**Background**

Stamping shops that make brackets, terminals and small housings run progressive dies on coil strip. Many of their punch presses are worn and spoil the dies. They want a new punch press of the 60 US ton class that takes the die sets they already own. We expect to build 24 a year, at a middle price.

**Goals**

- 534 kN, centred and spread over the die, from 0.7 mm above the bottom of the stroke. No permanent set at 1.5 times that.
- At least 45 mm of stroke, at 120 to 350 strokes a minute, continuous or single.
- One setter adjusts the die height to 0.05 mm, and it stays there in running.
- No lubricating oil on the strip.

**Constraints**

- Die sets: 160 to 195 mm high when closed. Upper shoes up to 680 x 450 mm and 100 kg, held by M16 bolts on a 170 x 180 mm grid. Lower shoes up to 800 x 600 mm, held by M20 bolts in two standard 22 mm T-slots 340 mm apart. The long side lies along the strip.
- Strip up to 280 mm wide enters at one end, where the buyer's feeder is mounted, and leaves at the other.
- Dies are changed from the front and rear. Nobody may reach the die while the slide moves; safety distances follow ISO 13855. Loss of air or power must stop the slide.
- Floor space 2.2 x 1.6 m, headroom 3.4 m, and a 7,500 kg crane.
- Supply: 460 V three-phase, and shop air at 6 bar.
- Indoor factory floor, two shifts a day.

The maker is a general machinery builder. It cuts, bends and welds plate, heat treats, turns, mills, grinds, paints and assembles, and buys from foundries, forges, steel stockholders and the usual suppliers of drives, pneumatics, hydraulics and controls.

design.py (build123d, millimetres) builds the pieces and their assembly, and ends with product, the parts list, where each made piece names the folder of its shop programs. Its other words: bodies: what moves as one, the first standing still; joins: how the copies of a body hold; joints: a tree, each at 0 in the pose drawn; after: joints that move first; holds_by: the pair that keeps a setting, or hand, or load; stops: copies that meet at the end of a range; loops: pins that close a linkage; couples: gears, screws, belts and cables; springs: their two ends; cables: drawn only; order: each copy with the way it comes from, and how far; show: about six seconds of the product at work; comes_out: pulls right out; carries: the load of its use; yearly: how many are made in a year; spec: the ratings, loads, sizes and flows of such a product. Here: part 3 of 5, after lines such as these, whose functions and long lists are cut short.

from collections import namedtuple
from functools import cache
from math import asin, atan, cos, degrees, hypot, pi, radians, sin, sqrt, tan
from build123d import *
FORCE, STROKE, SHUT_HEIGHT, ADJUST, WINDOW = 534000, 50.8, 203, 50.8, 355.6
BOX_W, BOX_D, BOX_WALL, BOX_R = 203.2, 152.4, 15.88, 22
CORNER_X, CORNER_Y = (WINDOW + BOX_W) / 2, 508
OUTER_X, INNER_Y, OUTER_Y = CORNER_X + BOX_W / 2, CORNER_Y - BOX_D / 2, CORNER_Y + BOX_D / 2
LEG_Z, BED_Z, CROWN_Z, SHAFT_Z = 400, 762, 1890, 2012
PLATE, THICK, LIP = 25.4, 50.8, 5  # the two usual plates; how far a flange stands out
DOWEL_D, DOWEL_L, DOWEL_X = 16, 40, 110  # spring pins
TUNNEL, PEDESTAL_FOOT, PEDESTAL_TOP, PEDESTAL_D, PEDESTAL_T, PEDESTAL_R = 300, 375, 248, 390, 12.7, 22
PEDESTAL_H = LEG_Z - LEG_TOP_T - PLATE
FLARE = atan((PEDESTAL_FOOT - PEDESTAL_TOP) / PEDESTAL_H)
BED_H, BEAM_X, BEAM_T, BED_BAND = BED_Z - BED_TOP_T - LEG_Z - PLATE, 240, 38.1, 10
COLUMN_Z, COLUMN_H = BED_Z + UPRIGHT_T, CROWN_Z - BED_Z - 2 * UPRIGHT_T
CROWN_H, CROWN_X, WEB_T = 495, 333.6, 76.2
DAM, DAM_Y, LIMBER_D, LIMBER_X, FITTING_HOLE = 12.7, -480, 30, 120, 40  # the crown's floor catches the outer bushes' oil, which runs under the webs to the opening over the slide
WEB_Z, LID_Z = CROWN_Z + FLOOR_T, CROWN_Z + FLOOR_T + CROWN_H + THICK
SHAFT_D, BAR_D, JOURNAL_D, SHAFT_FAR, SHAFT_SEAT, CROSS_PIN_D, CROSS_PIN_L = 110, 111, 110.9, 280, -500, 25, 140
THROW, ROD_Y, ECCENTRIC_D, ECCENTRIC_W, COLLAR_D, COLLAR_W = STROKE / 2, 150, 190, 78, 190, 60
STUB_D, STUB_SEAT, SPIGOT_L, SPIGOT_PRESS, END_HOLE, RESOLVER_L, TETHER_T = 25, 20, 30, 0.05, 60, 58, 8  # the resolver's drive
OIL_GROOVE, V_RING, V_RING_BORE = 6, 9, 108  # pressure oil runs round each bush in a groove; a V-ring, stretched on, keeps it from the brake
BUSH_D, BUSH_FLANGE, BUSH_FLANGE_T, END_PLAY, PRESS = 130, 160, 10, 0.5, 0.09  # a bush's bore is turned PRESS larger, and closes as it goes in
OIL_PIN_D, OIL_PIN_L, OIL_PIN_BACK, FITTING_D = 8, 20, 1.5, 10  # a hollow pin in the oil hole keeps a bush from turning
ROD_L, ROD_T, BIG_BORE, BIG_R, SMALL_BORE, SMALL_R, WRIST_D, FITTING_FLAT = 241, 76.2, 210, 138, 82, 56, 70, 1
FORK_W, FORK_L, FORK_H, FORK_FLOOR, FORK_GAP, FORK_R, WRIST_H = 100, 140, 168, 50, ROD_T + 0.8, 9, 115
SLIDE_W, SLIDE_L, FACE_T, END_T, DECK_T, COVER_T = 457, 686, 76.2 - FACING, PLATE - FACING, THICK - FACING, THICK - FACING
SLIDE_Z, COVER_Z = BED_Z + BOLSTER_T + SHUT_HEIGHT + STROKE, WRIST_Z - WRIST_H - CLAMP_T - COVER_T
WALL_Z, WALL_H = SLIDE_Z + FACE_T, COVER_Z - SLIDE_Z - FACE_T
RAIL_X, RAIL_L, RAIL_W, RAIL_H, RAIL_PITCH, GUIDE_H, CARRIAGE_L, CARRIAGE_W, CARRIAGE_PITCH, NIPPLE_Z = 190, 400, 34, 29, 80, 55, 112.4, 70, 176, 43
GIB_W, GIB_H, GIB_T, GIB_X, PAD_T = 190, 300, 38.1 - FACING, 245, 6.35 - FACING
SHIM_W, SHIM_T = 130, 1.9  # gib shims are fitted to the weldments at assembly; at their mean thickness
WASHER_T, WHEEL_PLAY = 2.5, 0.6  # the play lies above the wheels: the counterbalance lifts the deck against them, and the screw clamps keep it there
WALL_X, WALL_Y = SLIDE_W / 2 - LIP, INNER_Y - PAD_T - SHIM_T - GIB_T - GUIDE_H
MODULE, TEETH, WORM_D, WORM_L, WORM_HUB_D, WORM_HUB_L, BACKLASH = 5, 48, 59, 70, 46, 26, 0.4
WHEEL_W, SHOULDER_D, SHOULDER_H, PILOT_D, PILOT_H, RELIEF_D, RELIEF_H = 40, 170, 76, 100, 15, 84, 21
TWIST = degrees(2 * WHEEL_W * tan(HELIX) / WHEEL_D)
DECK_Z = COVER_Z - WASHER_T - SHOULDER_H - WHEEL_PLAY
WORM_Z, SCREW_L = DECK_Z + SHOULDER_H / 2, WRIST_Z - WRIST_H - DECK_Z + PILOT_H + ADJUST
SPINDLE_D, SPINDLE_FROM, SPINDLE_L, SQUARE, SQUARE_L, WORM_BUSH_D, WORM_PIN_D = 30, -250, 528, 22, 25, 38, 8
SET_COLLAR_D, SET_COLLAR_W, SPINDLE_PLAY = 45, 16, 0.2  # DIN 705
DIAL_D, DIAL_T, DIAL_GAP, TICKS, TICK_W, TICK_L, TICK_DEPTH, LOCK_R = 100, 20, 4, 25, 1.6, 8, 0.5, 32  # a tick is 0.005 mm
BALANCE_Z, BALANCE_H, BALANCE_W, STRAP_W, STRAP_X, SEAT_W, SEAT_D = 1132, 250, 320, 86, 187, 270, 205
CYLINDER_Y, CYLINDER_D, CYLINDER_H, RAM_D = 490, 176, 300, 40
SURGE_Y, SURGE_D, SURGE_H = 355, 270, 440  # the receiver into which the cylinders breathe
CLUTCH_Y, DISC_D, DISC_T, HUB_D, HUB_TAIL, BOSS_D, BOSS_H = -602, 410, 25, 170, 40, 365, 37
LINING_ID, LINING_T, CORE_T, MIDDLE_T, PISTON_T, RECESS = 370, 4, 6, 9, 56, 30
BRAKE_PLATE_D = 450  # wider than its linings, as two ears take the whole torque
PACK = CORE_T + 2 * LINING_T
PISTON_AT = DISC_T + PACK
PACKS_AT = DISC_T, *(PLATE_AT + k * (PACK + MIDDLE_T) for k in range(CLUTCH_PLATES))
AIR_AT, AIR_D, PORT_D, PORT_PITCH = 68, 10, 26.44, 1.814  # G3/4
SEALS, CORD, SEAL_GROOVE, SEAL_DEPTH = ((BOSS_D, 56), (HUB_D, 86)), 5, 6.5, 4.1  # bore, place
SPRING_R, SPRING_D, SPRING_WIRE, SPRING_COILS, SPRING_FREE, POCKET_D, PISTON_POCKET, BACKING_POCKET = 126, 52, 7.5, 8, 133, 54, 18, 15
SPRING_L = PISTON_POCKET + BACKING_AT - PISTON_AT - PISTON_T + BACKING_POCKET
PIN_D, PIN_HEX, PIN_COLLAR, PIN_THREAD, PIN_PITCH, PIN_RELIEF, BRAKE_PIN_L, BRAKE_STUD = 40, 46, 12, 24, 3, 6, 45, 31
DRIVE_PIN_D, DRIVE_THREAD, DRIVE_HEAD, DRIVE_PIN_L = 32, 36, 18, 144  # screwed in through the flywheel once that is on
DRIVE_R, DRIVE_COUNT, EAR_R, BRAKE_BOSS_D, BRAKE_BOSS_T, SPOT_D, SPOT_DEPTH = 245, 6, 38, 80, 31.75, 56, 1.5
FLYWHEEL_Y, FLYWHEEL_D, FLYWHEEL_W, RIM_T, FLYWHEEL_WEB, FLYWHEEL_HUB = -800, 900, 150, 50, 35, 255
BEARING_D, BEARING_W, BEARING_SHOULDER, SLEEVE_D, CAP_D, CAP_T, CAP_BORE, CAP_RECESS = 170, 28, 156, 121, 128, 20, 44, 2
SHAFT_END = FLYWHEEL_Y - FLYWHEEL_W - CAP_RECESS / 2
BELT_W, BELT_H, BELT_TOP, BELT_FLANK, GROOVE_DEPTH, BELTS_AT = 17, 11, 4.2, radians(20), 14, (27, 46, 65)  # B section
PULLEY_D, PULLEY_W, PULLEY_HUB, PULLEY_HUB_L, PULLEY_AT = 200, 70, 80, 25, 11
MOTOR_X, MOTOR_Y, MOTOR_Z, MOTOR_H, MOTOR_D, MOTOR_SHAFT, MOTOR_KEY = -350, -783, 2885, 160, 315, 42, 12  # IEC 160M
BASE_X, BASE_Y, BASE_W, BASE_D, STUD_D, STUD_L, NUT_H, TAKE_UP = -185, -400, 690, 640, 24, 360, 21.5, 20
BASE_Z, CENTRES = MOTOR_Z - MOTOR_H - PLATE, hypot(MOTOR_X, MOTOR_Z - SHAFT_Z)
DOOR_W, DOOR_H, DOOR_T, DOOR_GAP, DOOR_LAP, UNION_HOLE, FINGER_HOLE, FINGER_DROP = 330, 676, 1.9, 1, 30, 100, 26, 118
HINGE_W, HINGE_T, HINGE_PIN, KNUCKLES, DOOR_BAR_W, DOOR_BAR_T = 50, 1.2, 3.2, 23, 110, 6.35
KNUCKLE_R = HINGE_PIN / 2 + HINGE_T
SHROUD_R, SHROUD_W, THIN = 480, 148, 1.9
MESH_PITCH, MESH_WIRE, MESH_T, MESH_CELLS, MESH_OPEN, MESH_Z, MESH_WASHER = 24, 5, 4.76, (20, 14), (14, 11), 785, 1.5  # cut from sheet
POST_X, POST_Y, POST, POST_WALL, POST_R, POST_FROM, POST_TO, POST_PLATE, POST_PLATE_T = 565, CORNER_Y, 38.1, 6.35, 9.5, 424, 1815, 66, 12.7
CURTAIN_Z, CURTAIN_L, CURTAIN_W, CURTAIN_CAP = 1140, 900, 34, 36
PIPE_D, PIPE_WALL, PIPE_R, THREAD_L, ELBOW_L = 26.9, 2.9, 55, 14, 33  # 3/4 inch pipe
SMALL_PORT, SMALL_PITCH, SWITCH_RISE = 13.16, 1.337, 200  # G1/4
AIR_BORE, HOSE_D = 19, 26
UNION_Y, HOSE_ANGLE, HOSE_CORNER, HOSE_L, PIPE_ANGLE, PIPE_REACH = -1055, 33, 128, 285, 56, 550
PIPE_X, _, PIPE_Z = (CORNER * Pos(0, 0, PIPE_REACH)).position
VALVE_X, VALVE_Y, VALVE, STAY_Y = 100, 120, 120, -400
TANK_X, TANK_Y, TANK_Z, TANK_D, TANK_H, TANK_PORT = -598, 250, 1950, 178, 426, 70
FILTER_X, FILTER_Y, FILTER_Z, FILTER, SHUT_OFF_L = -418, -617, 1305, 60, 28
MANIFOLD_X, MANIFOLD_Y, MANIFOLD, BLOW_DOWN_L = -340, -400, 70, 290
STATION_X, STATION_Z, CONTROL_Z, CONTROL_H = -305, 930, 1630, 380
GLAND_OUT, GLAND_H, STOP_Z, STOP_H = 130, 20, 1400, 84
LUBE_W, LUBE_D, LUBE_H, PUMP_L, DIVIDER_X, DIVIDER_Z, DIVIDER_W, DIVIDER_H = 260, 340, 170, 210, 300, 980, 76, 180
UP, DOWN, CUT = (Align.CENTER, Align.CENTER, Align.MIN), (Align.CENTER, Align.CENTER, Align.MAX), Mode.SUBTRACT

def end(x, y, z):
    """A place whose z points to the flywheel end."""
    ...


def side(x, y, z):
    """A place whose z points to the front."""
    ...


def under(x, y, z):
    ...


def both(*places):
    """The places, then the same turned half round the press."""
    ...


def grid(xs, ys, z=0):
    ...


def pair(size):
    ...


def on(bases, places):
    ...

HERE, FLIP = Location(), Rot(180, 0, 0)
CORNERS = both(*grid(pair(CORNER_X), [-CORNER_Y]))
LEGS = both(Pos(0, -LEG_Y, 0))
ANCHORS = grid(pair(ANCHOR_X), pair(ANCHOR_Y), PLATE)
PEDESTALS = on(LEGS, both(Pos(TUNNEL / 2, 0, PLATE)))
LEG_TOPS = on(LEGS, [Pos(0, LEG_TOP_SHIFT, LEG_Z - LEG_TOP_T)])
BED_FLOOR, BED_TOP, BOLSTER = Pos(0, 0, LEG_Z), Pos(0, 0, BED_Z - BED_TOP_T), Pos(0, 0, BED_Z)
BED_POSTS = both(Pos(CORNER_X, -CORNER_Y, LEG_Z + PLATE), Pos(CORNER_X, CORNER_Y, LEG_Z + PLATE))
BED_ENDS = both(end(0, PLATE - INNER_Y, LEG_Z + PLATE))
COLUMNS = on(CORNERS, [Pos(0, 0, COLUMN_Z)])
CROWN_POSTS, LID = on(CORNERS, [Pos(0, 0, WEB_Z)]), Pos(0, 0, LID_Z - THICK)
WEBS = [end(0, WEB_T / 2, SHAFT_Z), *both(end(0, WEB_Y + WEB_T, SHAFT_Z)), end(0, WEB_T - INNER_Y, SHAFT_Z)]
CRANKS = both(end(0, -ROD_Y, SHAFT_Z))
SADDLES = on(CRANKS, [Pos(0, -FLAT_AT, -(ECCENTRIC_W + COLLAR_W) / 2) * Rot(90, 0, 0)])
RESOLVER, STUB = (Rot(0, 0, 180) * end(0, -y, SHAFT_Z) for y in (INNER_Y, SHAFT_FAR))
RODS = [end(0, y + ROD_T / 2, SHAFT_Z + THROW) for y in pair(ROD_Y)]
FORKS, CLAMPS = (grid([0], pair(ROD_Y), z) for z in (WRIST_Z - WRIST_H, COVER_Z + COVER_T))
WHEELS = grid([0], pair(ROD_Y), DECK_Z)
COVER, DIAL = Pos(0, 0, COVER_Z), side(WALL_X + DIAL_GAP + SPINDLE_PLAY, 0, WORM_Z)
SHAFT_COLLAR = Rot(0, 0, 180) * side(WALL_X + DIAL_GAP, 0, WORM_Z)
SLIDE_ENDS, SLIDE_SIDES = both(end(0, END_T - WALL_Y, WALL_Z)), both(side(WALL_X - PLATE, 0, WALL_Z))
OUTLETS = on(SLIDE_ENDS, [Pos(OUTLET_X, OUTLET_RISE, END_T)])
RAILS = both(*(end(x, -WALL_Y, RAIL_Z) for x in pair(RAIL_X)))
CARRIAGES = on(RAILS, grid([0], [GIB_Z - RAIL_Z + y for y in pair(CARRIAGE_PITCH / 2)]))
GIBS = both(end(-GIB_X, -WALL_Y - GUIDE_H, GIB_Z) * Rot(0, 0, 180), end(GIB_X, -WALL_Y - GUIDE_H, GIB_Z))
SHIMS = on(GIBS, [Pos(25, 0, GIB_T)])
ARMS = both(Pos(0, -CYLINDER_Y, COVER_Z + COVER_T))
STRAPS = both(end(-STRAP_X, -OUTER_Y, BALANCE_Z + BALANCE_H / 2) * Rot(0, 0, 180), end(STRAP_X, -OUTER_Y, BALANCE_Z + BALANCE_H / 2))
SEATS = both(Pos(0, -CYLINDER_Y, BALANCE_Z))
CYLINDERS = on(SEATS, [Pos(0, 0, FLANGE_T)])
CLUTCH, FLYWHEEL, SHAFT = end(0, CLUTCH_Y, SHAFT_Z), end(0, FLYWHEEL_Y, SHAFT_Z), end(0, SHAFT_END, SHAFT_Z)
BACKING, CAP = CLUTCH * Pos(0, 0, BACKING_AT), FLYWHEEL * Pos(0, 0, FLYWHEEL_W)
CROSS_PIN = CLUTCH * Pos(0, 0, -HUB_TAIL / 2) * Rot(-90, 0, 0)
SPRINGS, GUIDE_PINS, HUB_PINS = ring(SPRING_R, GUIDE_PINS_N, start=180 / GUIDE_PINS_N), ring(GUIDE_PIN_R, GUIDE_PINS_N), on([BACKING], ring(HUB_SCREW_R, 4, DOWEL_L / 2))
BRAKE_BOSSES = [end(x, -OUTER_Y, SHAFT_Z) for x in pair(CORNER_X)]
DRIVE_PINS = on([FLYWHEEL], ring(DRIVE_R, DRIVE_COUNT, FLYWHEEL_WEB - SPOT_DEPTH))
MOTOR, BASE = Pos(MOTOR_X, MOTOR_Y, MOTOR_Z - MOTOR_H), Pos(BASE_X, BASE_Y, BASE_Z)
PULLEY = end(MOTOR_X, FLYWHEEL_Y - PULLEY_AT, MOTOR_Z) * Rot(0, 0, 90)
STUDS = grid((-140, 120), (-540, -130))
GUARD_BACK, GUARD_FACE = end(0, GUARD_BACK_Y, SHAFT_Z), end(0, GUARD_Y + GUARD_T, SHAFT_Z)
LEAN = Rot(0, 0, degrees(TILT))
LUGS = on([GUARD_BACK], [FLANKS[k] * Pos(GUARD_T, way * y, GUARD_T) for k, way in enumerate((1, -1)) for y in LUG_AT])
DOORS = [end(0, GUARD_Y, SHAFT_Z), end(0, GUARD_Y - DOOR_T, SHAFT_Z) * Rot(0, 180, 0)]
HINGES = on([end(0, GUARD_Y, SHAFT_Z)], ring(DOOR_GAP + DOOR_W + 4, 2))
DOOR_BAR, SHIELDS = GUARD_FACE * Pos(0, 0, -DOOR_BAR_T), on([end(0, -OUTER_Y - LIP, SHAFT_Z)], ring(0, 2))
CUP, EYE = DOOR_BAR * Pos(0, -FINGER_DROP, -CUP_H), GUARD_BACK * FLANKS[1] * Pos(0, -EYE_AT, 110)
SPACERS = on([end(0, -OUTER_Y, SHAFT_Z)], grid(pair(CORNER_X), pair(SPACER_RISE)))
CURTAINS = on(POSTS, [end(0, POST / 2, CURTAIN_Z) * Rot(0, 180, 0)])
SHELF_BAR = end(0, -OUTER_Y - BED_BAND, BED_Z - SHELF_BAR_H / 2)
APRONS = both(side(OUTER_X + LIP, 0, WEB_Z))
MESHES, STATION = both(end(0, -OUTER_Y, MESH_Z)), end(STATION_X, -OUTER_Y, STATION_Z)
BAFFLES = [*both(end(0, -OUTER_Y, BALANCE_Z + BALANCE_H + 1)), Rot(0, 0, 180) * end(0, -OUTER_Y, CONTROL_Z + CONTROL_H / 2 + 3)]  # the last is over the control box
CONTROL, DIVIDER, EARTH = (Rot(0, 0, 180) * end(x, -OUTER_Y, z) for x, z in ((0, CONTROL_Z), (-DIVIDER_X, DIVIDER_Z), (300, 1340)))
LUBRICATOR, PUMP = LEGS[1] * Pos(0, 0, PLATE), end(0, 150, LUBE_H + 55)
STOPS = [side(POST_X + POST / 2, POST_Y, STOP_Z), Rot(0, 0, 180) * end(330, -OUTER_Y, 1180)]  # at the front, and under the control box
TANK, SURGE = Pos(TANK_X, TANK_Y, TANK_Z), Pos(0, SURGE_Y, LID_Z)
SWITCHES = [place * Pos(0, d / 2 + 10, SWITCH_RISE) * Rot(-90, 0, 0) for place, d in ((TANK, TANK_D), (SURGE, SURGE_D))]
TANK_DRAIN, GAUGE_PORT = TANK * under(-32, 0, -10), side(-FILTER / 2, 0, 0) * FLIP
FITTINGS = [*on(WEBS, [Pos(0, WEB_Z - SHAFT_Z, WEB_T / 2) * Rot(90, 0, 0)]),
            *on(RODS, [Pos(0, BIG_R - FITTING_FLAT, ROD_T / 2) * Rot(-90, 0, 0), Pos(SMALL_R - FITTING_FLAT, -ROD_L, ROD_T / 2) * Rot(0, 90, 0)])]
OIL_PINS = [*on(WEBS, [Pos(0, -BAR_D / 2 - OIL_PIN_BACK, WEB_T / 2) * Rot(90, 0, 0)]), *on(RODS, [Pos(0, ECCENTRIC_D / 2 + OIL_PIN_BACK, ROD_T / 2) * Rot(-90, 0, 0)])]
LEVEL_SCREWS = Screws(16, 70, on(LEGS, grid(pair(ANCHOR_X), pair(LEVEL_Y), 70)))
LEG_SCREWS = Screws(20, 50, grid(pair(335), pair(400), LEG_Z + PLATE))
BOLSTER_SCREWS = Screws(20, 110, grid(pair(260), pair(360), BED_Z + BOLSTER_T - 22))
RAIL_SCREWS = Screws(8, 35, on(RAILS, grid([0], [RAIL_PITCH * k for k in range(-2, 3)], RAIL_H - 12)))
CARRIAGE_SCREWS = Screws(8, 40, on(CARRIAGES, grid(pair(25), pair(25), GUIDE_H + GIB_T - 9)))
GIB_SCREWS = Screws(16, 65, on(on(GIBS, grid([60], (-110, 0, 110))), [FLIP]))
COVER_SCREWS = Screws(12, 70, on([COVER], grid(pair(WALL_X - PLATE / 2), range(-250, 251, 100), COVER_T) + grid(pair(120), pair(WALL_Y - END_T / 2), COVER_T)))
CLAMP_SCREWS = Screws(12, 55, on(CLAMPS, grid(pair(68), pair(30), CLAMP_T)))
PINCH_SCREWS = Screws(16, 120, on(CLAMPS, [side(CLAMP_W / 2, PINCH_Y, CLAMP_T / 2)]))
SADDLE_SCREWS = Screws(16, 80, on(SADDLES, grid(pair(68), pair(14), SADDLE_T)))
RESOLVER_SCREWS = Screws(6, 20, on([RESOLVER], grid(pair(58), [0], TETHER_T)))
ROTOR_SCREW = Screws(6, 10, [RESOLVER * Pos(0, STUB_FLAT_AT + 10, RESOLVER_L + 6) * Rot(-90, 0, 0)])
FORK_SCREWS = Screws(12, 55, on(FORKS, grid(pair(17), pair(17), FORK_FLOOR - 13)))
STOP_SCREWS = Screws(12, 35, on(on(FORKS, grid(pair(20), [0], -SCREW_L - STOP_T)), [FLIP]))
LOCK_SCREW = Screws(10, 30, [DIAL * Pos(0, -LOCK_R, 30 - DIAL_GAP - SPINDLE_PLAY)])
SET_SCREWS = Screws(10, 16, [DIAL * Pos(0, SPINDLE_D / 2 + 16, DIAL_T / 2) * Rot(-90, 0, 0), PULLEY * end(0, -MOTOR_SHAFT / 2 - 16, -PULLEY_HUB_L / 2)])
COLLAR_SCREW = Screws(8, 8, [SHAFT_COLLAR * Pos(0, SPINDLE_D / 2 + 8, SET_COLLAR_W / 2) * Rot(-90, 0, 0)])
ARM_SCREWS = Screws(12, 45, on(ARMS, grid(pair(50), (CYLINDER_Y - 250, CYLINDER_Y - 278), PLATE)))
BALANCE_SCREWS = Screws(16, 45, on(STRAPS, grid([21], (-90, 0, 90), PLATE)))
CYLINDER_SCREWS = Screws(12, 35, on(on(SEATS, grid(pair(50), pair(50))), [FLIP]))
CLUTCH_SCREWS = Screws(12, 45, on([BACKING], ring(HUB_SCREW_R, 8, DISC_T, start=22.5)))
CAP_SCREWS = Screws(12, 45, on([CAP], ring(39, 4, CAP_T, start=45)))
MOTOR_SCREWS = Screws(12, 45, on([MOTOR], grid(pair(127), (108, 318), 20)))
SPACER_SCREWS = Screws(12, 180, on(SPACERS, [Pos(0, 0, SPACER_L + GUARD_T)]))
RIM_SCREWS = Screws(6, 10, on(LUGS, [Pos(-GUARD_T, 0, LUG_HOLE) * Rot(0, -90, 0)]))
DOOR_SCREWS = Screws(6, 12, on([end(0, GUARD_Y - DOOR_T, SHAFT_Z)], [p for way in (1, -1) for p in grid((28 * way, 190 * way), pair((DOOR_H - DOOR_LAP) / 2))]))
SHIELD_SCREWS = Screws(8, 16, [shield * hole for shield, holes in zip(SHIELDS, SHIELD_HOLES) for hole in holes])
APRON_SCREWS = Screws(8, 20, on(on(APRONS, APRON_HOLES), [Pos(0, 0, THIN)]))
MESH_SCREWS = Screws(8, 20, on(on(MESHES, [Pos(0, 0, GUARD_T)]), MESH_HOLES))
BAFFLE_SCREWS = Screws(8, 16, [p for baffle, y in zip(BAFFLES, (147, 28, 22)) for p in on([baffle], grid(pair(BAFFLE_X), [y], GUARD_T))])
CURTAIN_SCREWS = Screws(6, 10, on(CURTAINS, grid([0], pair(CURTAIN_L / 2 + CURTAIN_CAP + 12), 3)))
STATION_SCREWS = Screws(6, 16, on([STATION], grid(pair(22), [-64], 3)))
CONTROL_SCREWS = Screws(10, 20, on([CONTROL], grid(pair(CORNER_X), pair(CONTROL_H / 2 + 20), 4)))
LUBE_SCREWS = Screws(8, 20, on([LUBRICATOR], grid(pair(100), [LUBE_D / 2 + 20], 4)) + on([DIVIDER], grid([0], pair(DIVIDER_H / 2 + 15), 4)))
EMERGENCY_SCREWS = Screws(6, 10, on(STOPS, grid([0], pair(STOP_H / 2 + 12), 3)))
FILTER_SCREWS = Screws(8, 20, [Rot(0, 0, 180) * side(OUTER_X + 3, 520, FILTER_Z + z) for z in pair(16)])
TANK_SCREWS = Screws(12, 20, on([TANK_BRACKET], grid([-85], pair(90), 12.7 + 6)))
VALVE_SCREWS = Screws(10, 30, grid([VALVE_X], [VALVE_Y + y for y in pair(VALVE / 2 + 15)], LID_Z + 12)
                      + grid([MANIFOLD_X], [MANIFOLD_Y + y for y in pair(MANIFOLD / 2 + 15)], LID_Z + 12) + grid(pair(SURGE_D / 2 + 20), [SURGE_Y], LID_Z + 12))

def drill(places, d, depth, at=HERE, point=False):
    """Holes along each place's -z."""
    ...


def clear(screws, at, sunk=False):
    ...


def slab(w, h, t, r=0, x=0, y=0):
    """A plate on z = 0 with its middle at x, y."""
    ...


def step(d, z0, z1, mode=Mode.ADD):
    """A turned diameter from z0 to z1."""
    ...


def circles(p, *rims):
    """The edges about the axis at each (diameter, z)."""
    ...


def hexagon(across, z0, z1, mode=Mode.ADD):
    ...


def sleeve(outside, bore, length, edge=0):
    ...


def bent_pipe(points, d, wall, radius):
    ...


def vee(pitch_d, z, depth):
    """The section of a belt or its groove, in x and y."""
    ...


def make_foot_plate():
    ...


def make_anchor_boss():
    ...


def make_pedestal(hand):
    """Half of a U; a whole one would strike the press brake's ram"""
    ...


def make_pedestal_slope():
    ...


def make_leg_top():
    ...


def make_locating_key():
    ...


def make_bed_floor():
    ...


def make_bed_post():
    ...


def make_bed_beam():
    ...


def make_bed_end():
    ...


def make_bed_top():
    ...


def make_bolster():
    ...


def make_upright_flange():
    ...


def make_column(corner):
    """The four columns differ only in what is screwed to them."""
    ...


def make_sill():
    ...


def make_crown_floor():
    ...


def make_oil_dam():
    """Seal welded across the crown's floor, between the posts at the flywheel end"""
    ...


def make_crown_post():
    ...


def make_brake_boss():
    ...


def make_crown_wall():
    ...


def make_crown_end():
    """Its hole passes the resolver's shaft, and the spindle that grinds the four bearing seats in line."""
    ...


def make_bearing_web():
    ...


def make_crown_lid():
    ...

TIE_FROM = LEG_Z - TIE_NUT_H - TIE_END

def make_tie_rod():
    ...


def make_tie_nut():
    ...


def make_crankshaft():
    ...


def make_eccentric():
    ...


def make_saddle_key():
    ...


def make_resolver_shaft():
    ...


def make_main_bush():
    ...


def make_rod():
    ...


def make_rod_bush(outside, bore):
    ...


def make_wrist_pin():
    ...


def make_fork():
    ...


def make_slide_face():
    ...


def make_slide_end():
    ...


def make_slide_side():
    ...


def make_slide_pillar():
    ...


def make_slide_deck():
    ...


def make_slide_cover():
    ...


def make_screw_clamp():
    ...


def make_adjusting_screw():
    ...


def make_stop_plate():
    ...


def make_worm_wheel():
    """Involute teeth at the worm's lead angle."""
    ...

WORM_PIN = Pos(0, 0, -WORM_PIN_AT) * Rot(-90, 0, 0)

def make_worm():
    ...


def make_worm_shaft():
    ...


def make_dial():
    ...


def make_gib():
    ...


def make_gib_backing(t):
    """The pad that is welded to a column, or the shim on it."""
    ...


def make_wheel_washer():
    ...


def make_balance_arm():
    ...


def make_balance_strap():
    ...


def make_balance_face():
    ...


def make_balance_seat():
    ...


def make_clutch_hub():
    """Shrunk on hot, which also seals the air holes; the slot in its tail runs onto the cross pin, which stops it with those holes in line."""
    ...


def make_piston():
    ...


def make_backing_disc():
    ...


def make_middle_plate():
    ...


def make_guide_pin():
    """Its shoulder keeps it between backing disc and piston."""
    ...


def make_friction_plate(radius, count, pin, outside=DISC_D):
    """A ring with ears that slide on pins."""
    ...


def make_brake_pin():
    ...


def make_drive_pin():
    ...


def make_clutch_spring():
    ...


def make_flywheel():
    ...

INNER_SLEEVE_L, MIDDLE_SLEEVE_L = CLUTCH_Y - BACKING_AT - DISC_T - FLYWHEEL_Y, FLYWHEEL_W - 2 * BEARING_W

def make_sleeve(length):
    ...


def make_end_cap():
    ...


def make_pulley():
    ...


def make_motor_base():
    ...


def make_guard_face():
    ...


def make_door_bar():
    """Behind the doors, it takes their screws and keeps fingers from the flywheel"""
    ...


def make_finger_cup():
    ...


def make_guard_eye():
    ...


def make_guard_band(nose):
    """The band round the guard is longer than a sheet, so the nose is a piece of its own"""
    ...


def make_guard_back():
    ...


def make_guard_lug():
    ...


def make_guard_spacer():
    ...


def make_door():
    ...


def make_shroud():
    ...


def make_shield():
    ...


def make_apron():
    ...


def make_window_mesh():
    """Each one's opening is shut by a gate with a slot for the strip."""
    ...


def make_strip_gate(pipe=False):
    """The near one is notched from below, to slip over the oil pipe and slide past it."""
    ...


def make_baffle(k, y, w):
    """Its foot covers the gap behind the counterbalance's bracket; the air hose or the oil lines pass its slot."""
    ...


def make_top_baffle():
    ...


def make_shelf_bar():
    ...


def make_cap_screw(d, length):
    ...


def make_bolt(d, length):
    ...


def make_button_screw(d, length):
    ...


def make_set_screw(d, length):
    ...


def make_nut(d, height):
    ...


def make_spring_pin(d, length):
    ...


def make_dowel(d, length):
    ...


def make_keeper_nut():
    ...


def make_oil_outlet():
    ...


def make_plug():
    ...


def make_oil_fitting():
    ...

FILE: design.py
def make_hinge_leaf(on_door):
    """A continuous hinge: one leaf lies on the guard and holds the pin, the other is swaged to lie on the door."""
    pitch = DOOR_H / KNUCKLES
    own, other = ([Pos(0, (k + 0.5) * pitch - DOOR_H / 2, KNUCKLE_R) * Rot(90, 0, 0) for k in range(first, KNUCKLES, 2)] for first in (on_door, not on_door))
    with BuildPart() as p:
        with Locations((-HINGE_W / 4, 0, DOOR_T) if on_door else (HINGE_W / 4, 0, 0)):
            Box(HINGE_W / 2, DOOR_H, HINGE_T, align=UP)
        with Locations(*own):
            Cylinder(KNUCKLE_R, pitch - 0.3)
        with Locations(*other):
            Cylinder(KNUCKLE_R + 0.3, pitch + 0.3, mode=CUT)
        with Locations(Pos(0, 0, KNUCKLE_R) * Rot(90, 0, 0)):
            Cylinder((HINGE_PIN + 0.1 * on_door) / 2, DOOR_H, mode=CUT if on_door else Mode.ADD)
    return p.part


# ---- Bought: guides, bearings, drive
def rail_section(length, play):
    w, n = RAIL_W / 2 + play, 12.5 + play
    with BuildPart() as p:
        with BuildSketch(Plane.XZ):
            Polygon((0, 0), (w, 0), (w, 13), (n, 17), (n, 20), (w, 23), (w, RAIL_H + play), (0, RAIL_H + play), align=None)
            mirror(about=Plane.YZ)
        extrude(amount=length / 2, both=True)
    return p.part


def make_rail():
    with BuildPart() as p:
        add(rail_section(RAIL_L, 0))
        clear(RAIL_SCREWS, RAILS[0], sunk=True)
    return p.part


def make_carriage():
    with BuildPart() as p:
        with Locations((0, 0, 7.5)):
            Box(CARRIAGE_W, 80, GUIDE_H - 7.5, align=UP)
            Box(CARRIAGE_W - 2, CARRIAGE_L, GUIDE_H - 10, align=UP)
        with Locations(*(Pos(0, 0, NIPPLE_Z) * Rot(a, 0, 0) for a in pair(90))):
            step(8, 0, CARRIAGE_L / 2 + 8)  # grease nipples
        add(rail_section(CARRIAGE_L, 0.05), mode=CUT)
        drill(CARRIAGE_SCREWS.places[:4], 8, 41.1, CARRIAGES[0])
    return p.part


def make_worm_bush():
    with BuildPart() as p:
        step(WORM_BUSH_D, -26, 0)
        step(46, 0, DIAL_GAP)
        step(SPINDLE_D, -26, DIAL_GAP, CUT)
    return p.part


def make_collar():
    with BuildPart() as p:
        add(sleeve(SET_COLLAR_D, SPINDLE_D, SET_COLLAR_W, 1))
        drill(COLLAR_SCREW.places, COLLAR_SCREW.d, SPINDLE_D / 2, SHAFT_COLLAR)
    return p.part


def make_bearing_ring(inner):
    with BuildPart() as p:
        add(sleeve(130, SHAFT_D, BEARING_W) if inner else sleeve(BEARING_D, 130.1, BEARING_W))
        add(Pos(0, 0, 9) * sleeve(140, 128, 10) if inner else Pos(0, 0, 8.95) * sleeve(140.1, 128, 10.1), mode=Mode.ADD if inner else CUT)
    return p.part


def make_o_ring(bore):
    return Torus(bore / 2 - SEAL_DEPTH + CORD / 2, CORD / 2)


def make_belt():
    lean = asin((FLYWHEEL_D - PULLEY_D) / 2 / CENTRES)
    big, small = (Vector(cos(lean), sin(lean)) * d / 2 + (0, y) for d, y in ((FLYWHEEL_D, 0), (PULLEY_D, CENTRES)))
    with BuildPart() as p:
        with BuildLine() as path:
            Line(big, small)
            ThreePointArc(small, (0, CENTRES + PULLEY_D / 2), (-small.X, small.Y))
            Line((-small.X, small.Y), (-big.X, big.Y))
            ThreePointArc((-big.X, big.Y), (0, -FLYWHEEL_D / 2), big)
        with BuildSketch(Plane.XZ.rotated((0, 0, degrees(lean)))):
            Polygon(*vee(FLYWHEEL_D, 0, BELT_H), align=None)
        sweep(path=path.wire())
    return p.part


def make_motor():
    with BuildPart() as p:
        with BuildSketch(Plane.XZ.offset(-55)), Locations((0, MOTOR_H)):
            Circle(MOTOR_D / 2 - 22)
            with PolarLocations(MOTOR_D / 2 - 15, 24, start_angle=-25, angular_range=240):
                Rectangle(30, 6)
        extrude(amount=-320)
        with Locations(end(0, 0, MOTOR_H) * FLIP):
            step(120, 0, 45)
            step(MOTOR_D - 40, 45, 55)
            step(MOTOR_D - 5, 375, 510)
            step(MOTOR_SHAFT + 0.1, 0, 300, CUT)
        fillet(p.edges().filter_by(GeomType.CIRCLE).group_by(Axis.Y)[-1], 40)
        with Locations(*grid(pair(105), [213])):
            Box(100, 270, 20, align=UP)
        with Locations(*grid(pair(70), [213])):
            Box(30, 270, 60, align=UP)
        with Locations((-180, 213, 50)):
            add(slab(110, 160, 150, 15))  # terminal box
        drill(MOTOR_SCREWS.places, 14.5, 20, MOTOR)
    return p.part


def make_motor_shaft():
    with BuildPart() as p:
        step(MOTOR_SHAFT - 0.04, -299.9, 110)
        with BuildSketch(Plane.XZ), Locations((0, 55)):
            SlotOverall(90, MOTOR_KEY - 0.04, rotation=90)
        extrude(amount=-MOTOR_SHAFT / 2 - 3)
    return p.part


# ---- Bought: air
def make_cylinder():
    with BuildPart() as p:
        step(CYLINDER_D, 0, CYLINDER_H)
        chamfer(p.edges().filter_by(GeomType.CIRCLE), 3)
        step(RAM_D + 0.1, 25, CYLINDER_H, CUT)
        drill(CYLINDER_SCREWS.places[:4], 12, 40, CYLINDERS[0])
    return p.part


def make_cylinder_rod():
    with BuildPart() as p:
        step(RAM_D, -330, 0)
        step(24, 0, 55)
    return p.part


def make_union_rotor():
    with BuildPart() as p:
        step(PORT_D, -16, 0)
        hexagon(36, 0, 49)  # stands 18 clear of the cap's screws, for the spanner
        step(30, 49, 85)
        step(AIR_BORE, -16, 85, CUT)
    return p.part


def make_union_housing():
    port = SHAFT_END - UNION_Y
    with BuildPart() as p:
        step(66, 50, port + 22)
        chamfer(p.edges().filter_by(GeomType.CIRCLE), 3)
        step(30.1, 50, 86, CUT)
        step(24, 86, port + 12, CUT)
        drill([Pos(33, 0, port) * Rot(0, 90, 0)], PORT_D, 18)
        drill([Pos(33, 0, port) * Rot(0, 90, 0)], AIR_BORE, 33)
    return p.part


def make_hose():
    """In the place of its corner: the ends lie along the union's port and the pipe."""
    first = Rot(0, PIPE_ANGLE - HOSE_ANGLE, 0) * Pos(0, 0, 18 - HOSE_CORNER)
    with BuildPart() as p:
        add(bent_pipe([(first * Pos(0, 0, 30)).position, (0, 0, 0), (0, 0, HOSE_L - 30)], HOSE_D, (HOSE_D - AIR_BORE) / 2, 120))
    return p.part


def make_hose_end(male):
    with BuildPart() as p:
        step(PORT_D if male else 36, 0, 16)
        hexagon(32, 16, 30)
        step(32, 30, 70)
        step(AIR_BORE, 0, 30, CUT)
        step(HOSE_D, 30, 70, CUT)
        if not male:
            step(PORT_D, 0, THREAD_L, CUT)
    return p.part


def make_elbow():
    with BuildPart() as p:
        Sphere(18)
        for way in HERE, Rot(0, 90, 0):
            with Locations(way):
                step(35, 0, ELBOW_L)
                step(40, ELBOW_L - 8, ELBOW_L)
        for way in HERE, Rot(0, 90, 0):
            with Locations(way):
                step(21, -10, ELBOW_L, CUT)
                step(PORT_D, ELBOW_L - THREAD_L - 3, ELBOW_L, CUT)
    return p.part


def make_valve():
    high = PIPE_Z - LID_Z
    with BuildPart() as p:
        add(slab(VALVE - 40, VALVE + 60, 12, 8))
        add(slab(VALVE, VALVE, high + 40, 6))
        with Locations(*grid([0], pair(30), high + 40)):
            add(slab(60, 50, 65, 6))  # the two coils
        drill([side(VALVE / 2, 0, high)], AIR_BORE, VALVE)
        drill(both(side(VALVE / 2, 0, high)), PORT_D, THREAD_L + 3)
        clear(VALVE_SCREWS, Pos(VALVE_X, VALVE_Y, LID_Z))
    return p.part


def make_manifold():
    with BuildPart() as p:
        add(slab(MANIFOLD - 30, MANIFOLD + 60, 12, 8))
        add(slab(MANIFOLD, MANIFOLD, 75, 6))
        step(45, 75, 120)  # setting knob
        drill([side(-MANIFOLD / 2, 0, 42) * FLIP], PORT_D, THREAD_L + 3)
        clear(VALVE_SCREWS, Pos(MANIFOLD_X, MANIFOLD_Y, LID_Z))
    return p.part


def make_drain_cock():
    with BuildPart() as p:
        hexagon(34, 0, 50)
        step(PORT_D, 0, THREAD_L + 3, CUT)
        with Locations(Pos(0, 0, 30) * Rot(90, 0, 0)):
            step(14, 15, 42)
            with Locations((0, 0, 42)):
                Box(8, 45, 6, align=UP)
    return p.part


def make_tank():
    with BuildPart() as p:
        step(TANK_D, 0, TANK_H)
        fillet(p.edges().filter_by(GeomType.CIRCLE), 45)
        with Locations((TANK_D / 2 + 40, -3, TANK_H / 2)):
            Box(100, 6, 230)
        step(36, -10, 5)
        with Locations(end(0, -TANK_D / 2, TANK_PORT)):
            step(36, -5, 10)
        with Locations(TANK.inverse() * SWITCHES[0], TANK.inverse() * TANK_DRAIN):
            step(22, -15, 0)
        with Locations(end(0, TANK_D / 2 + 50, TANK_H - 90)):
            step(22, 0, 55)  # safety valve
        with BuildPart(mode=CUT) as room:
            step(TANK_D - 8, 8, TANK_H - 4)
            fillet(room.edges().filter_by(GeomType.CIRCLE), 42)
        drill([under(0, 0, -10), end(0, -TANK_D / 2 - 10, TANK_PORT)], PORT_D, 20)
        drill([SWITCHES[0], TANK_DRAIN], SMALL_PORT, 20, TANK)
        clear(TANK_SCREWS, TANK)
    return p.part


def make_surge_tank():
    with BuildPart() as p:
        step(SURGE_D, 12, SURGE_H)
        fillet(p.edges().filter_by(GeomType.CIRCLE), 60)
        add(slab(SURGE_D + 80, SURGE_D / 2, 12, 8))
        step(30, SURGE_H, SURGE_H + 45)  # safety valve
        with Locations(SURGE.inverse() * SWITCHES[1]):
            step(22, -15, 0)
        drill(SWITCHES[1:], SMALL_PORT, 20, SURGE)
        clear(VALVE_SCREWS, SURGE)
    return p.part


def make_tank_drain():
    with BuildPart() as p:
        step(SMALL_PORT, -10, 0)
        hexagon(17, 0, 34)
        step(10, 34, 55)
        with Locations((-6, 0, 20)):
            Box(26, 5, 10, align=(Align.MAX, Align.CENTER, Align.CENTER))
    return p.part


def make_pressure_switch():
    with BuildPart() as p:
        step(SMALL_PORT, -10, 0)
        hexagon(27, 0, 14)
        step(30, 14, 65)
    return p.part


def make_lubricator():
    with BuildPart() as p:
        add(slab(LUBE_W, LUBE_D, LUBE_H, 10))
        add(slab(LUBE_W, 60, 4, 6, y=LUBE_D / 2 + 5))
        with Locations(PUMP):
            step(120, 0, PUMP_L)  # pump and motor
        with Locations((85, -125, 0)):
            step(40, LUBE_H, LUBE_H + 15)  # filler cap
        clear(LUBE_SCREWS, LUBRICATOR)
    return p.part


def make_oil_divider():
    with BuildPart() as p:
        add(slab(DIVIDER_W, DIVIDER_H, 50, 3))
        add(slab(30, DIVIDER_H + 60, 4, 6))
        clear(LUBE_SCREWS, DIVIDER)
    return p.part


def make_filter_head():
    with BuildPart() as p:
        Box(FILTER, FILTER, FILTER)
        chamfer(p.edges().filter_by(Axis.Z), 6)
        step(40, FILTER / 2, 75)  # setting knob
        step(44, -FILTER / 2, 12 - FILTER / 2, CUT)
        with Locations((-OUTER_X - FILTER_X - 1.5, 75, 0)):
            Box(3, 85, 56)
        with Locations((FILTER / 2 - 5, FILTER / 2 + 1.5, 0)):
            Box(2 * (-OUTER_X - FILTER_X - FILTER / 2 + 5), 3, 56)
        with Locations((0, (FILTER + SHUT_OFF_L) / 2, 0)):
            Box(34, SHUT_OFF_L, 40)
            Box(10, 8, 90)  # the shut-off valve's slide, which takes a padlock
        drill([end(0, -FILTER / 2, 0)], AIR_BORE, FILTER + SHUT_OFF_L)
        drill([end(0, -FILTER / 2, 0)], PORT_D, THREAD_L + 3)
        drill([GAUGE_PORT], SMALL_PORT, 14)
        clear(FILTER_SCREWS, Pos(FILTER_X, FILTER_Y, FILTER_Z))
    return p.part


def make_filter_bowl():
    with BuildPart() as p:
        step(54, -130, -FILTER / 2)
        fillet(circles(p, (54, -130)), 18)
        step(12, -140, -128)
        step(44, -FILTER / 2, 10 - FILTER / 2)
    return p.part


def make_gauge():
    with BuildPart() as p:
        step(SMALL_PORT, -10, 0)
        hexagon(14, 0, 12)
        step(42, 12, 35)
        step(37, 33, 35, CUT)
    return p.part


# ---- Bought: controls
def make_curtain():
    with BuildPart() as p:
        with BuildSketch(Plane.XZ), Locations((0, 3 + CURTAIN_W / 2)):
            RectangleRounded(CURTAIN_W, CURTAIN_W, 5)
        extrude(amount=CURTAIN_L / 2, both=True)
    return p.part


def make_curtain_cap():
    with BuildPart() as p:
        add(slab(CURTAIN_W + 2, CURTAIN_CAP, CURTAIN_W + 4, 3, y=(CURTAIN_L + CURTAIN_CAP) / 2))
        add(slab(24, 40, 3, 4, y=CURTAIN_L / 2 + CURTAIN_CAP + 4))
        clear(CURTAIN_SCREWS, CURTAINS[0])
    return p.part


def make_station():
    with BuildPart() as p:
        add(slab(74, 112, 50, 5))
        add(slab(62, 30, 3, 4, y=-57))
        with Locations(Pos(0, 0, 26) * Rot(-90, 0, 0)):
            hexagon(26, 56, 70)  # conduit fitting
        clear(STATION_SCREWS, STATION)
    return p.part

def make_button():
    with BuildPart() as p:
        step(36, 50, 56)
        step(28, 56, 66)
        fillet(circles(p, (28, 66)), 3)
    return p.part


def make_emergency_box():
    with BuildPart() as p:
        add(slab(POST, STOP_H, 45, 4))
        add(slab(18, STOP_H + 44, 3, 4))
        clear(EMERGENCY_SCREWS, STOPS[0])
    return p.part


def make_emergency_button():
    with BuildPart() as p:
        step(22, 45, 62)
        step(40, 62, 74)
        fillet(circles(p, (40, 74)), 8)
    return p.part


def make_resolver():
    with BuildPart() as p:
        step(90, 1, RESOLVER_L)
        add(slab(132, 24, TETHER_T, 6))  # the tether, which gives as the shaft runs out
        step(30.1, 0, RESOLVER_L, CUT)
        clear(RESOLVER_SCREWS, RESOLVER)
    return p.part


ROTOR_PORT = Pos(0, 20, RESOLVER_L + 6) * Rot(-90, 0, 0)


def make_resolver_rotor():
    with BuildPart() as p:
        step(30, 0, RESOLVER_L + 0.2)
        step(40, RESOLVER_L + 0.2, RESOLVER_L + 12)
        step(STUB_SEAT, 0, RESOLVER_L + 12, CUT)
        drill([ROTOR_PORT], ROTOR_SCREW.d, 20)
    return p.part


def make_earth_lug():
    with BuildPart() as p:
        step(15, 0, 1)
        with Locations((0, 10, 0)):
            Box(5, 14, 1, align=UP)
        with Locations(Pos(0, 0, 2.8) * Rot(-90, 0, 0)):
            step(5.6, 14, 27)
        step(8.4, 0, 1, CUT)
    return p.part


GLANDS = {"mains": (-250, -1), "stop": (-200, -1), "earth": (-160, -1), "lubricator": (160, -1), "motor": (-250, 1), "valve": (100, 1), "resolver": (40, 1),
          "clutch air": (-110, 1), "balance air": (-40, 1), "front stop": (260, 1), "panel stop": (-110, -1),
          **{(x, y): (x * (190 + 20 * y), 1) for x in pair(1) for y in pair(1)}}  # x, and under or on top; the last four for the curtains

def make_control_box():
    with BuildPart() as p:
        add(slab(600, CONTROL_H, 200, 8))
        with Locations(*grid(pair(CORNER_X), [0])):
            add(slab(36, CONTROL_H + 70, 4, 6))
        with Locations((-80, 60, 200)):
            Box(220, 130, 6, align=UP)  # display
        with Locations(*grid((-260, 0, 260), [-100], 200), (190, 60, 200)):
            Cylinder(20, 18, align=UP)  # a run button for each hand, mode selector and isolator
        with Locations(*(Pos(-x, way * CONTROL_H / 2, GLAND_OUT) * Rot(-90 * way, 0, 0) for x, way in GLANDS.values())):
            Cylinder(16, GLAND_H, align=UP)
        clear(CONTROL_SCREWS, CONTROL)
    return p.part


def at(places, piece):
    return [place * piece for place in places]


def screwed(screws, make=make_cap_screw):
    return at(screws.places, make(screws.d, screws.length))


WORM = side(0, 0, WORM_Z)
UNION_PORT = Pos(0, UNION_Y, SHAFT_Z) * Rot(0, 90 - HOSE_ANGLE, 0)

if __name__ == "__main__":
    assembly = Compound(children=[
        *at(LEGS, make_foot_plate()),  # Foot plate
        *at(on(LEGS, ANCHORS), make_anchor_boss()),  # Anchor boss
        *at(PEDESTALS, make_pedestal(1)),  # Left pedestal
        *at(PEDESTALS, make_pedestal(-1)),  # Right pedestal
        *at(on(PEDESTALS, [side(PEDESTAL_TOP, 0, PEDESTAL_H) * Rot(-degrees(FLARE), 0, 0) * Pos(0, 0, -PEDESTAL_T)]), make_pedestal_slope()),  # Pedestal slope
        *at(LEG_TOPS, make_leg_top()),  # Leg top
        *at(on(CORNERS, [end(0, -BOX_D / 2, LEG_Z)]), make_locating_key()),  # Locating key
        *screwed(LEVEL_SCREWS, make_bolt),  # Levelling screw
        *at(on(LEVEL_SCREWS.places, [Pos(0, 0, PLATE - LEVEL_SCREWS.length)]), make_nut(16, 14.8)),  # Levelling nut
        BED_FLOOR * make_bed_floor(),  # Bed floor
        *at(BED_POSTS, make_bed_post()),  # Bed post
        *at(both(side(BEAM_X, 0, LEG_Z + PLATE)), make_bed_beam()),  # Bed beam
        *at(BED_ENDS, make_bed_end()),  # Bed end
        BED_TOP * make_bed_top(),  # Bed top
        *screwed(LEG_SCREWS),  # Leg screw
        BOLSTER * make_bolster(),  # Bolster
        *screwed(BOLSTER_SCREWS),  # Bolster screw
        *at([p for z in (BED_Z - 25, CROWN_Z - 15) for p in grid(pair(DOWEL_X), pair(CORNER_Y), z)], make_spring_pin(DOWEL_D, DOWEL_L)),  # Frame dowel
        *at(both(Pos(0, -CORNER_Y, BED_Z), under(0, -CORNER_Y, CROWN_Z)), make_upright_flange()),  # Upright flange
        COLUMNS[0] * make_column(0),  # Near rear column
        COLUMNS[1] * make_column(1),  # Near front column
        COLUMNS[2] * make_column(2),  # Far front column
        COLUMNS[3] * make_column(3),  # Far rear column
        *at(both(Pos(0, -CORNER_Y, COLUMN_Z)), make_sill()),  # Sill
        Pos(0, 0, CROWN_Z) * make_crown_floor(),  # Crown floor
        side(-WINDOW / 2, DAM_Y, WEB_Z + DAM / 2) * make_oil_dam(),  # Oil dam
        *at(CROWN_POSTS, make_crown_post()),  # Crown post
        *at(BRAKE_BOSSES, make_brake_boss()),  # Brake boss
        *at(both(side(CROWN_X, 0, WEB_Z)), make_crown_wall()),  # Crown wall
        end(0, INNER_Y, WEB_Z) * make_crown_end(),  # Crown end
        *at(WEBS, make_bearing_web()),  # Bearing web
        LID * make_crown_lid(),  # Crown lid
        *at(on(CORNERS, [Pos(0, 0, TIE_FROM)]), make_tie_rod()),  # Tie rod
        *at(on([under(0, 0, LEG_Z), Pos(0, 0, LID_Z)], CORNERS), make_tie_nut()),  # Tie nut
        *at(on(CORNERS, [Pos(0, 0, LEG_Z + PLATE)]), make_keeper_nut()),  # Keeper nut
        *at(WEBS, make_main_bush()),  # Main bush
        SHAFT * make_crankshaft(),  # Crankshaft
        *at(CRANKS, make_eccentric()),  # Eccentric
        *at(SADDLES, make_saddle_key()),  # Saddle key
        *screwed(SADDLE_SCREWS),  # Saddle screw
        CROSS_PIN * Pos(0, 0, -CROSS_PIN_L / 2) * make_dowel(CROSS_PIN_D, CROSS_PIN_L),  # Cross pin
        WEBS[3] * Pos(0, 0, WEB_T + BUSH_FLANGE_T) * sleeve(JOURNAL_D + 14, V_RING_BORE, V_RING),  # V-ring
        STUB * make_resolver_shaft(),  # Resolver shaft
        RESOLVER * make_resolver(),  # Resolver
        RESOLVER * make_resolver_rotor(),  # Resolver rotor
        *screwed(ROTOR_SCREW, make_set_screw),  # Rotor screw
        *screwed(RESOLVER_SCREWS),  # Resolver screw
        *at(RODS, make_rod()),  # Connecting rod
        *at(RODS, make_rod_bush(BIG_BORE, ECCENTRIC_D)),  # Big-end bush
        *at(on(RODS, [Pos(0, -ROD_L) * Rot(0, 0, -90)]), make_rod_bush(SMALL_BORE, WRIST_D + 0.2)),  # Small-end bush
        *at(OIL_PINS, make_spring_pin(OIL_PIN_D, OIL_PIN_L)),  # Bush pin
        *at(FITTINGS, make_oil_fitting()),  # Oil fitting
        *at(on(FORKS, [end(0, 0, WRIST_H)]), make_wrist_pin()),  # Wrist pin
        *at(FORKS, make_fork()),  # Fork
        *screwed(FORK_SCREWS),  # Fork screw
        FORKS[0] * make_adjusting_screw(),  # Right-hand screw
        FORKS[1] * make_adjusting_screw(),  # Left-hand screw
        *at(FORKS, make_stop_plate()),  # Stop plate
        *screwed(STOP_SCREWS),  # Stop screw
        WHEELS[0] * Rot(0, 0, 180 / TEETH - TWIST / 2) * make_worm_wheel(),  # Right-hand wheel
        WHEELS[1] * Rot(0, 0, -TWIST / 2) * make_worm_wheel(),  # Left-hand wheel
        *at(on(WHEELS, [Pos(0, 0, SHOULDER_H + WHEEL_PLAY)]), make_wheel_washer()),  # Wheel washer
        WORM * make_worm(),  # Worm
        WORM * make_worm_shaft(),  # Worm shaft
        WORM * WORM_PIN * Pos(0, 0, -22.5) * make_spring_pin(WORM_PIN_D, 45),  # Worm pin
        *at(both(side(WALL_X, 0, WORM_Z)), make_worm_bush()),  # Worm bush
        SHAFT_COLLAR * make_collar(),  # Shaft collar
        *screwed(COLLAR_SCREW, make_set_screw),  # Collar screw
        DIAL * make_dial(),  # Dial
        *screwed(LOCK_SCREW),  # Lock screw
        *screwed(SET_SCREWS, make_set_screw),  # Set screw
        Pos(0, 0, SLIDE_Z) * make_slide_face(),  # Slide face
        *at(SLIDE_ENDS, make_slide_end()),  # Slide end
        *at(SLIDE_SIDES, make_slide_side()),  # Slide side
        *at(grid([0], pair(ROD_Y), WALL_Z), make_slide_pillar()),  # Slide pillar
        Pos(0, 0, DECK_Z - DECK_T) * make_slide_deck(),  # Slide deck
        COVER * make_slide_cover(),  # Slide cover
        *screwed(COVER_SCREWS),  # Cover screw
        *at(CLAMPS, make_screw_clamp()),  # Screw clamp
        *screwed(CLAMP_SCREWS),  # Clamp screw
        *screwed(PINCH_SCREWS),  # Pinch screw
        OUTLETS[0] * make_oil_outlet(),  # Oil outlet
        OUTLETS[1] * make_plug(),  # Oil plug
        *at(RAILS, make_rail()),  # Guide rail
        *screwed(RAIL_SCREWS),  # Rail screw
        *at(CARRIAGES, make_carriage()),  # Guide carriage
        *screwed(CARRIAGE_SCREWS),  # Carriage screw
        *at(GIBS, make_gib()),  # Gib
        *at(SHIMS, make_gib_backing(SHIM_T)),  # Gib shim
        *at(on(SHIMS, [Pos(0, 0, SHIM_T)]), make_gib_backing(PAD_T)),  # Gib pad
        *screwed(GIB_SCREWS),  # Gib screw
        *at(ARMS, make_balance_arm()),  # Balance arm
        *screwed(ARM_SCREWS),  # Arm screw
        *at(STRAPS, make_balance_strap()),  # Balance strap
        *at(both(end(0, -OUTER_Y - PLATE, BALANCE_Z + BALANCE_H / 2)), make_balance_face()),  # Balance face
        *at(SEATS, make_balance_seat()),  # Balance seat
        *screwed(BALANCE_SCREWS),  # Balance screw
        *at(CYLINDERS, make_cylinder()),  # Balance cylinder
        *at(ARMS, make_cylinder_rod()),  # Balance rod
        *at(on(ARMS, [Pos(0, 0, PLATE)]), make_nut(24, NUT_H)),  # Rod nut
        *screwed(CYLINDER_SCREWS),  # Cylinder screw
        CLUTCH * make_clutch_hub(),  # Clutch hub

        CLUTCH * Pos(0, 0, SEALS[0][1]) * make_o_ring(BOSS_D),  # Outer seal
        CLUTCH * Pos(0, 0, SEALS[1][1]) * make_o_ring(HUB_D),  # Inner seal
        CLUTCH * Pos(0, 0, DISC_T + LINING_T) * make_friction_plate(CORNER_X, 2, PIN_D, BRAKE_PLATE_D),  # Brake plate
        *at([CLUTCH * Pos(0, 0, z + LINING_T) for z in PACKS_AT[1:]], make_friction_plate(DRIVE_R, DRIVE_COUNT, DRIVE_PIN_D)),  # Clutch plate
        *at([CLUTCH * Pos(0, 0, z + k) for z in PACKS_AT for k in (0, LINING_T + CORE_T)], sleeve(DISC_D, LINING_ID, LINING_T)),  # Lining
        *at([CLUTCH * Pos(0, 0, z + PACK) for z in PACKS_AT[1:-1]], make_middle_plate()),  # Middle plate
        CLUTCH * Pos(0, 0, PISTON_AT) * make_piston(),  # Piston

        *at(on([BACKING * Pos(0, 0, BACKING_POCKET - SPRING_L)], SPRINGS), make_clutch_spring()),  # Brake spring
        BACKING * make_backing_disc(),  # Backing disc
        *at(on([BACKING], GUIDE_PINS), make_guide_pin()),  # Guide pin
        *at(on(HUB_PINS, [FLIP]), make_spring_pin(DOWEL_D, DOWEL_L)),  # Hub pin
        *screwed(CLUTCH_SCREWS),  # Clutch screw
        *at(on(BRAKE_BOSSES, [Pos(0, 0, BRAKE_BOSS_T)]), make_brake_pin()),  # Brake pin
        *at(DRIVE_PINS, make_drive_pin()),  # Drive pin
        FLYWHEEL * make_flywheel(),  # Flywheel
        *at(on([FLYWHEEL], [HERE, Pos(0, 0, FLYWHEEL_W - BEARING_W)]), make_bearing_ring(True)),  # Bearing inner ring
        *at(on([FLYWHEEL], [HERE, Pos(0, 0, FLYWHEEL_W - BEARING_W)]), make_bearing_ring(False)),  # Bearing outer ring
        BACKING * Pos(0, 0, DISC_T) * make_sleeve(INNER_SLEEVE_L),  # Inner sleeve
        FLYWHEEL * Pos(0, 0, BEARING_W) * make_sleeve(MIDDLE_SLEEVE_L),  # Middle sleeve
        CAP * make_end_cap(),  # End cap
        *screwed(CAP_SCREWS),  # Cap screw
        *at(on(STUDS, [Pos(0, 0, LID_Z - 36 + STUD_L)]), Cylinder(STUD_D / 2, STUD_L, align=DOWN)),  # Jack stud
        *at([p for z in (LID_Z, BASE_Z - NUT_H, BASE_Z + PLATE) for p in on(STUDS, [Pos(0, 0, z)])], make_nut(STUD_D, NUT_H)),  # Jack nut
        BASE * make_motor_base(),  # Motor base
        MOTOR * make_motor(),  # Motor
        end(MOTOR_X, MOTOR_Y, MOTOR_Z) * make_motor_shaft(),  # Motor shaft
        *screwed(MOTOR_SCREWS, make_bolt),  # Motor screw
        PULLEY * make_pulley(),  # Pulley
        *at([FLYWHEEL * LEAN * Pos(0, 0, z) for z in BELTS_AT], make_belt()),  # V-belt
        *at(SPACERS, make_guard_spacer()),  # Guard spacer
        *screwed(SPACER_SCREWS),  # Spacer screw
        GUARD_BACK * make_guard_back(),  # Guard back
        *at(LUGS, make_guard_lug()),  # Guard lug
        GUARD_BACK * Pos(0, 0, -SHROUD_W) * make_shroud(),  # Shroud
        *at(SHIELDS, make_shield()),  # Clutch shield
        *screwed(SHIELD_SCREWS),  # Shield screw
        GUARD_BACK * make_guard_band(False),  # Guard band
        GUARD_BACK * make_guard_band(True),  # Guard nose
        GUARD_FACE * make_guard_face(),  # Guard face
        *screwed(RIM_SCREWS, make_button_screw),  # Band screw
        *at(DOORS, make_door()),  # Door
        DOOR_BAR * make_door_bar(),  # Door bar
        CUP * make_finger_cup(),  # Finger cup
        EYE * make_guard_eye(),  # Guard eye
        *at(HINGES, make_hinge_leaf(False)),  # Guard leaf
        *at(HINGES, make_hinge_leaf(True)),  # Door leaf
        *screwed(DOOR_SCREWS, make_button_screw),  # Door screw
        *at(APRONS, make_apron()),  # Apron
        *screwed(APRON_SCREWS),  # Apron screw
        *at(MESHES, make_window_mesh()),  # Window mesh
        MESHES[1] * Pos(0, 0, MESH_T) * make_strip_gate(),  # Strip gate
        MESHES[0] * Pos(0, 0, MESH_T) * make_strip_gate(True),  # Notched gate
        BAFFLES[0] * make_baffle(0, 57, 22),  # Near baffle
        BAFFLES[1] * make_baffle(1, 27.5, 80),  # Far baffle
        BAFFLES[2] * make_top_baffle(),  # Top baffle
        *screwed(BAFFLE_SCREWS, make_bolt),  # Baffle screw
        *at(on(MESH_SCREWS.places, [Pos(0, 0, -MESH_WASHER)]), sleeve(30, 8.4, MESH_WASHER)),  # Mesh washer
        *screwed(MESH_SCREWS, make_bolt),  # Mesh screw
        SHELF_BAR * make_shelf_bar(),  # Shelf bar
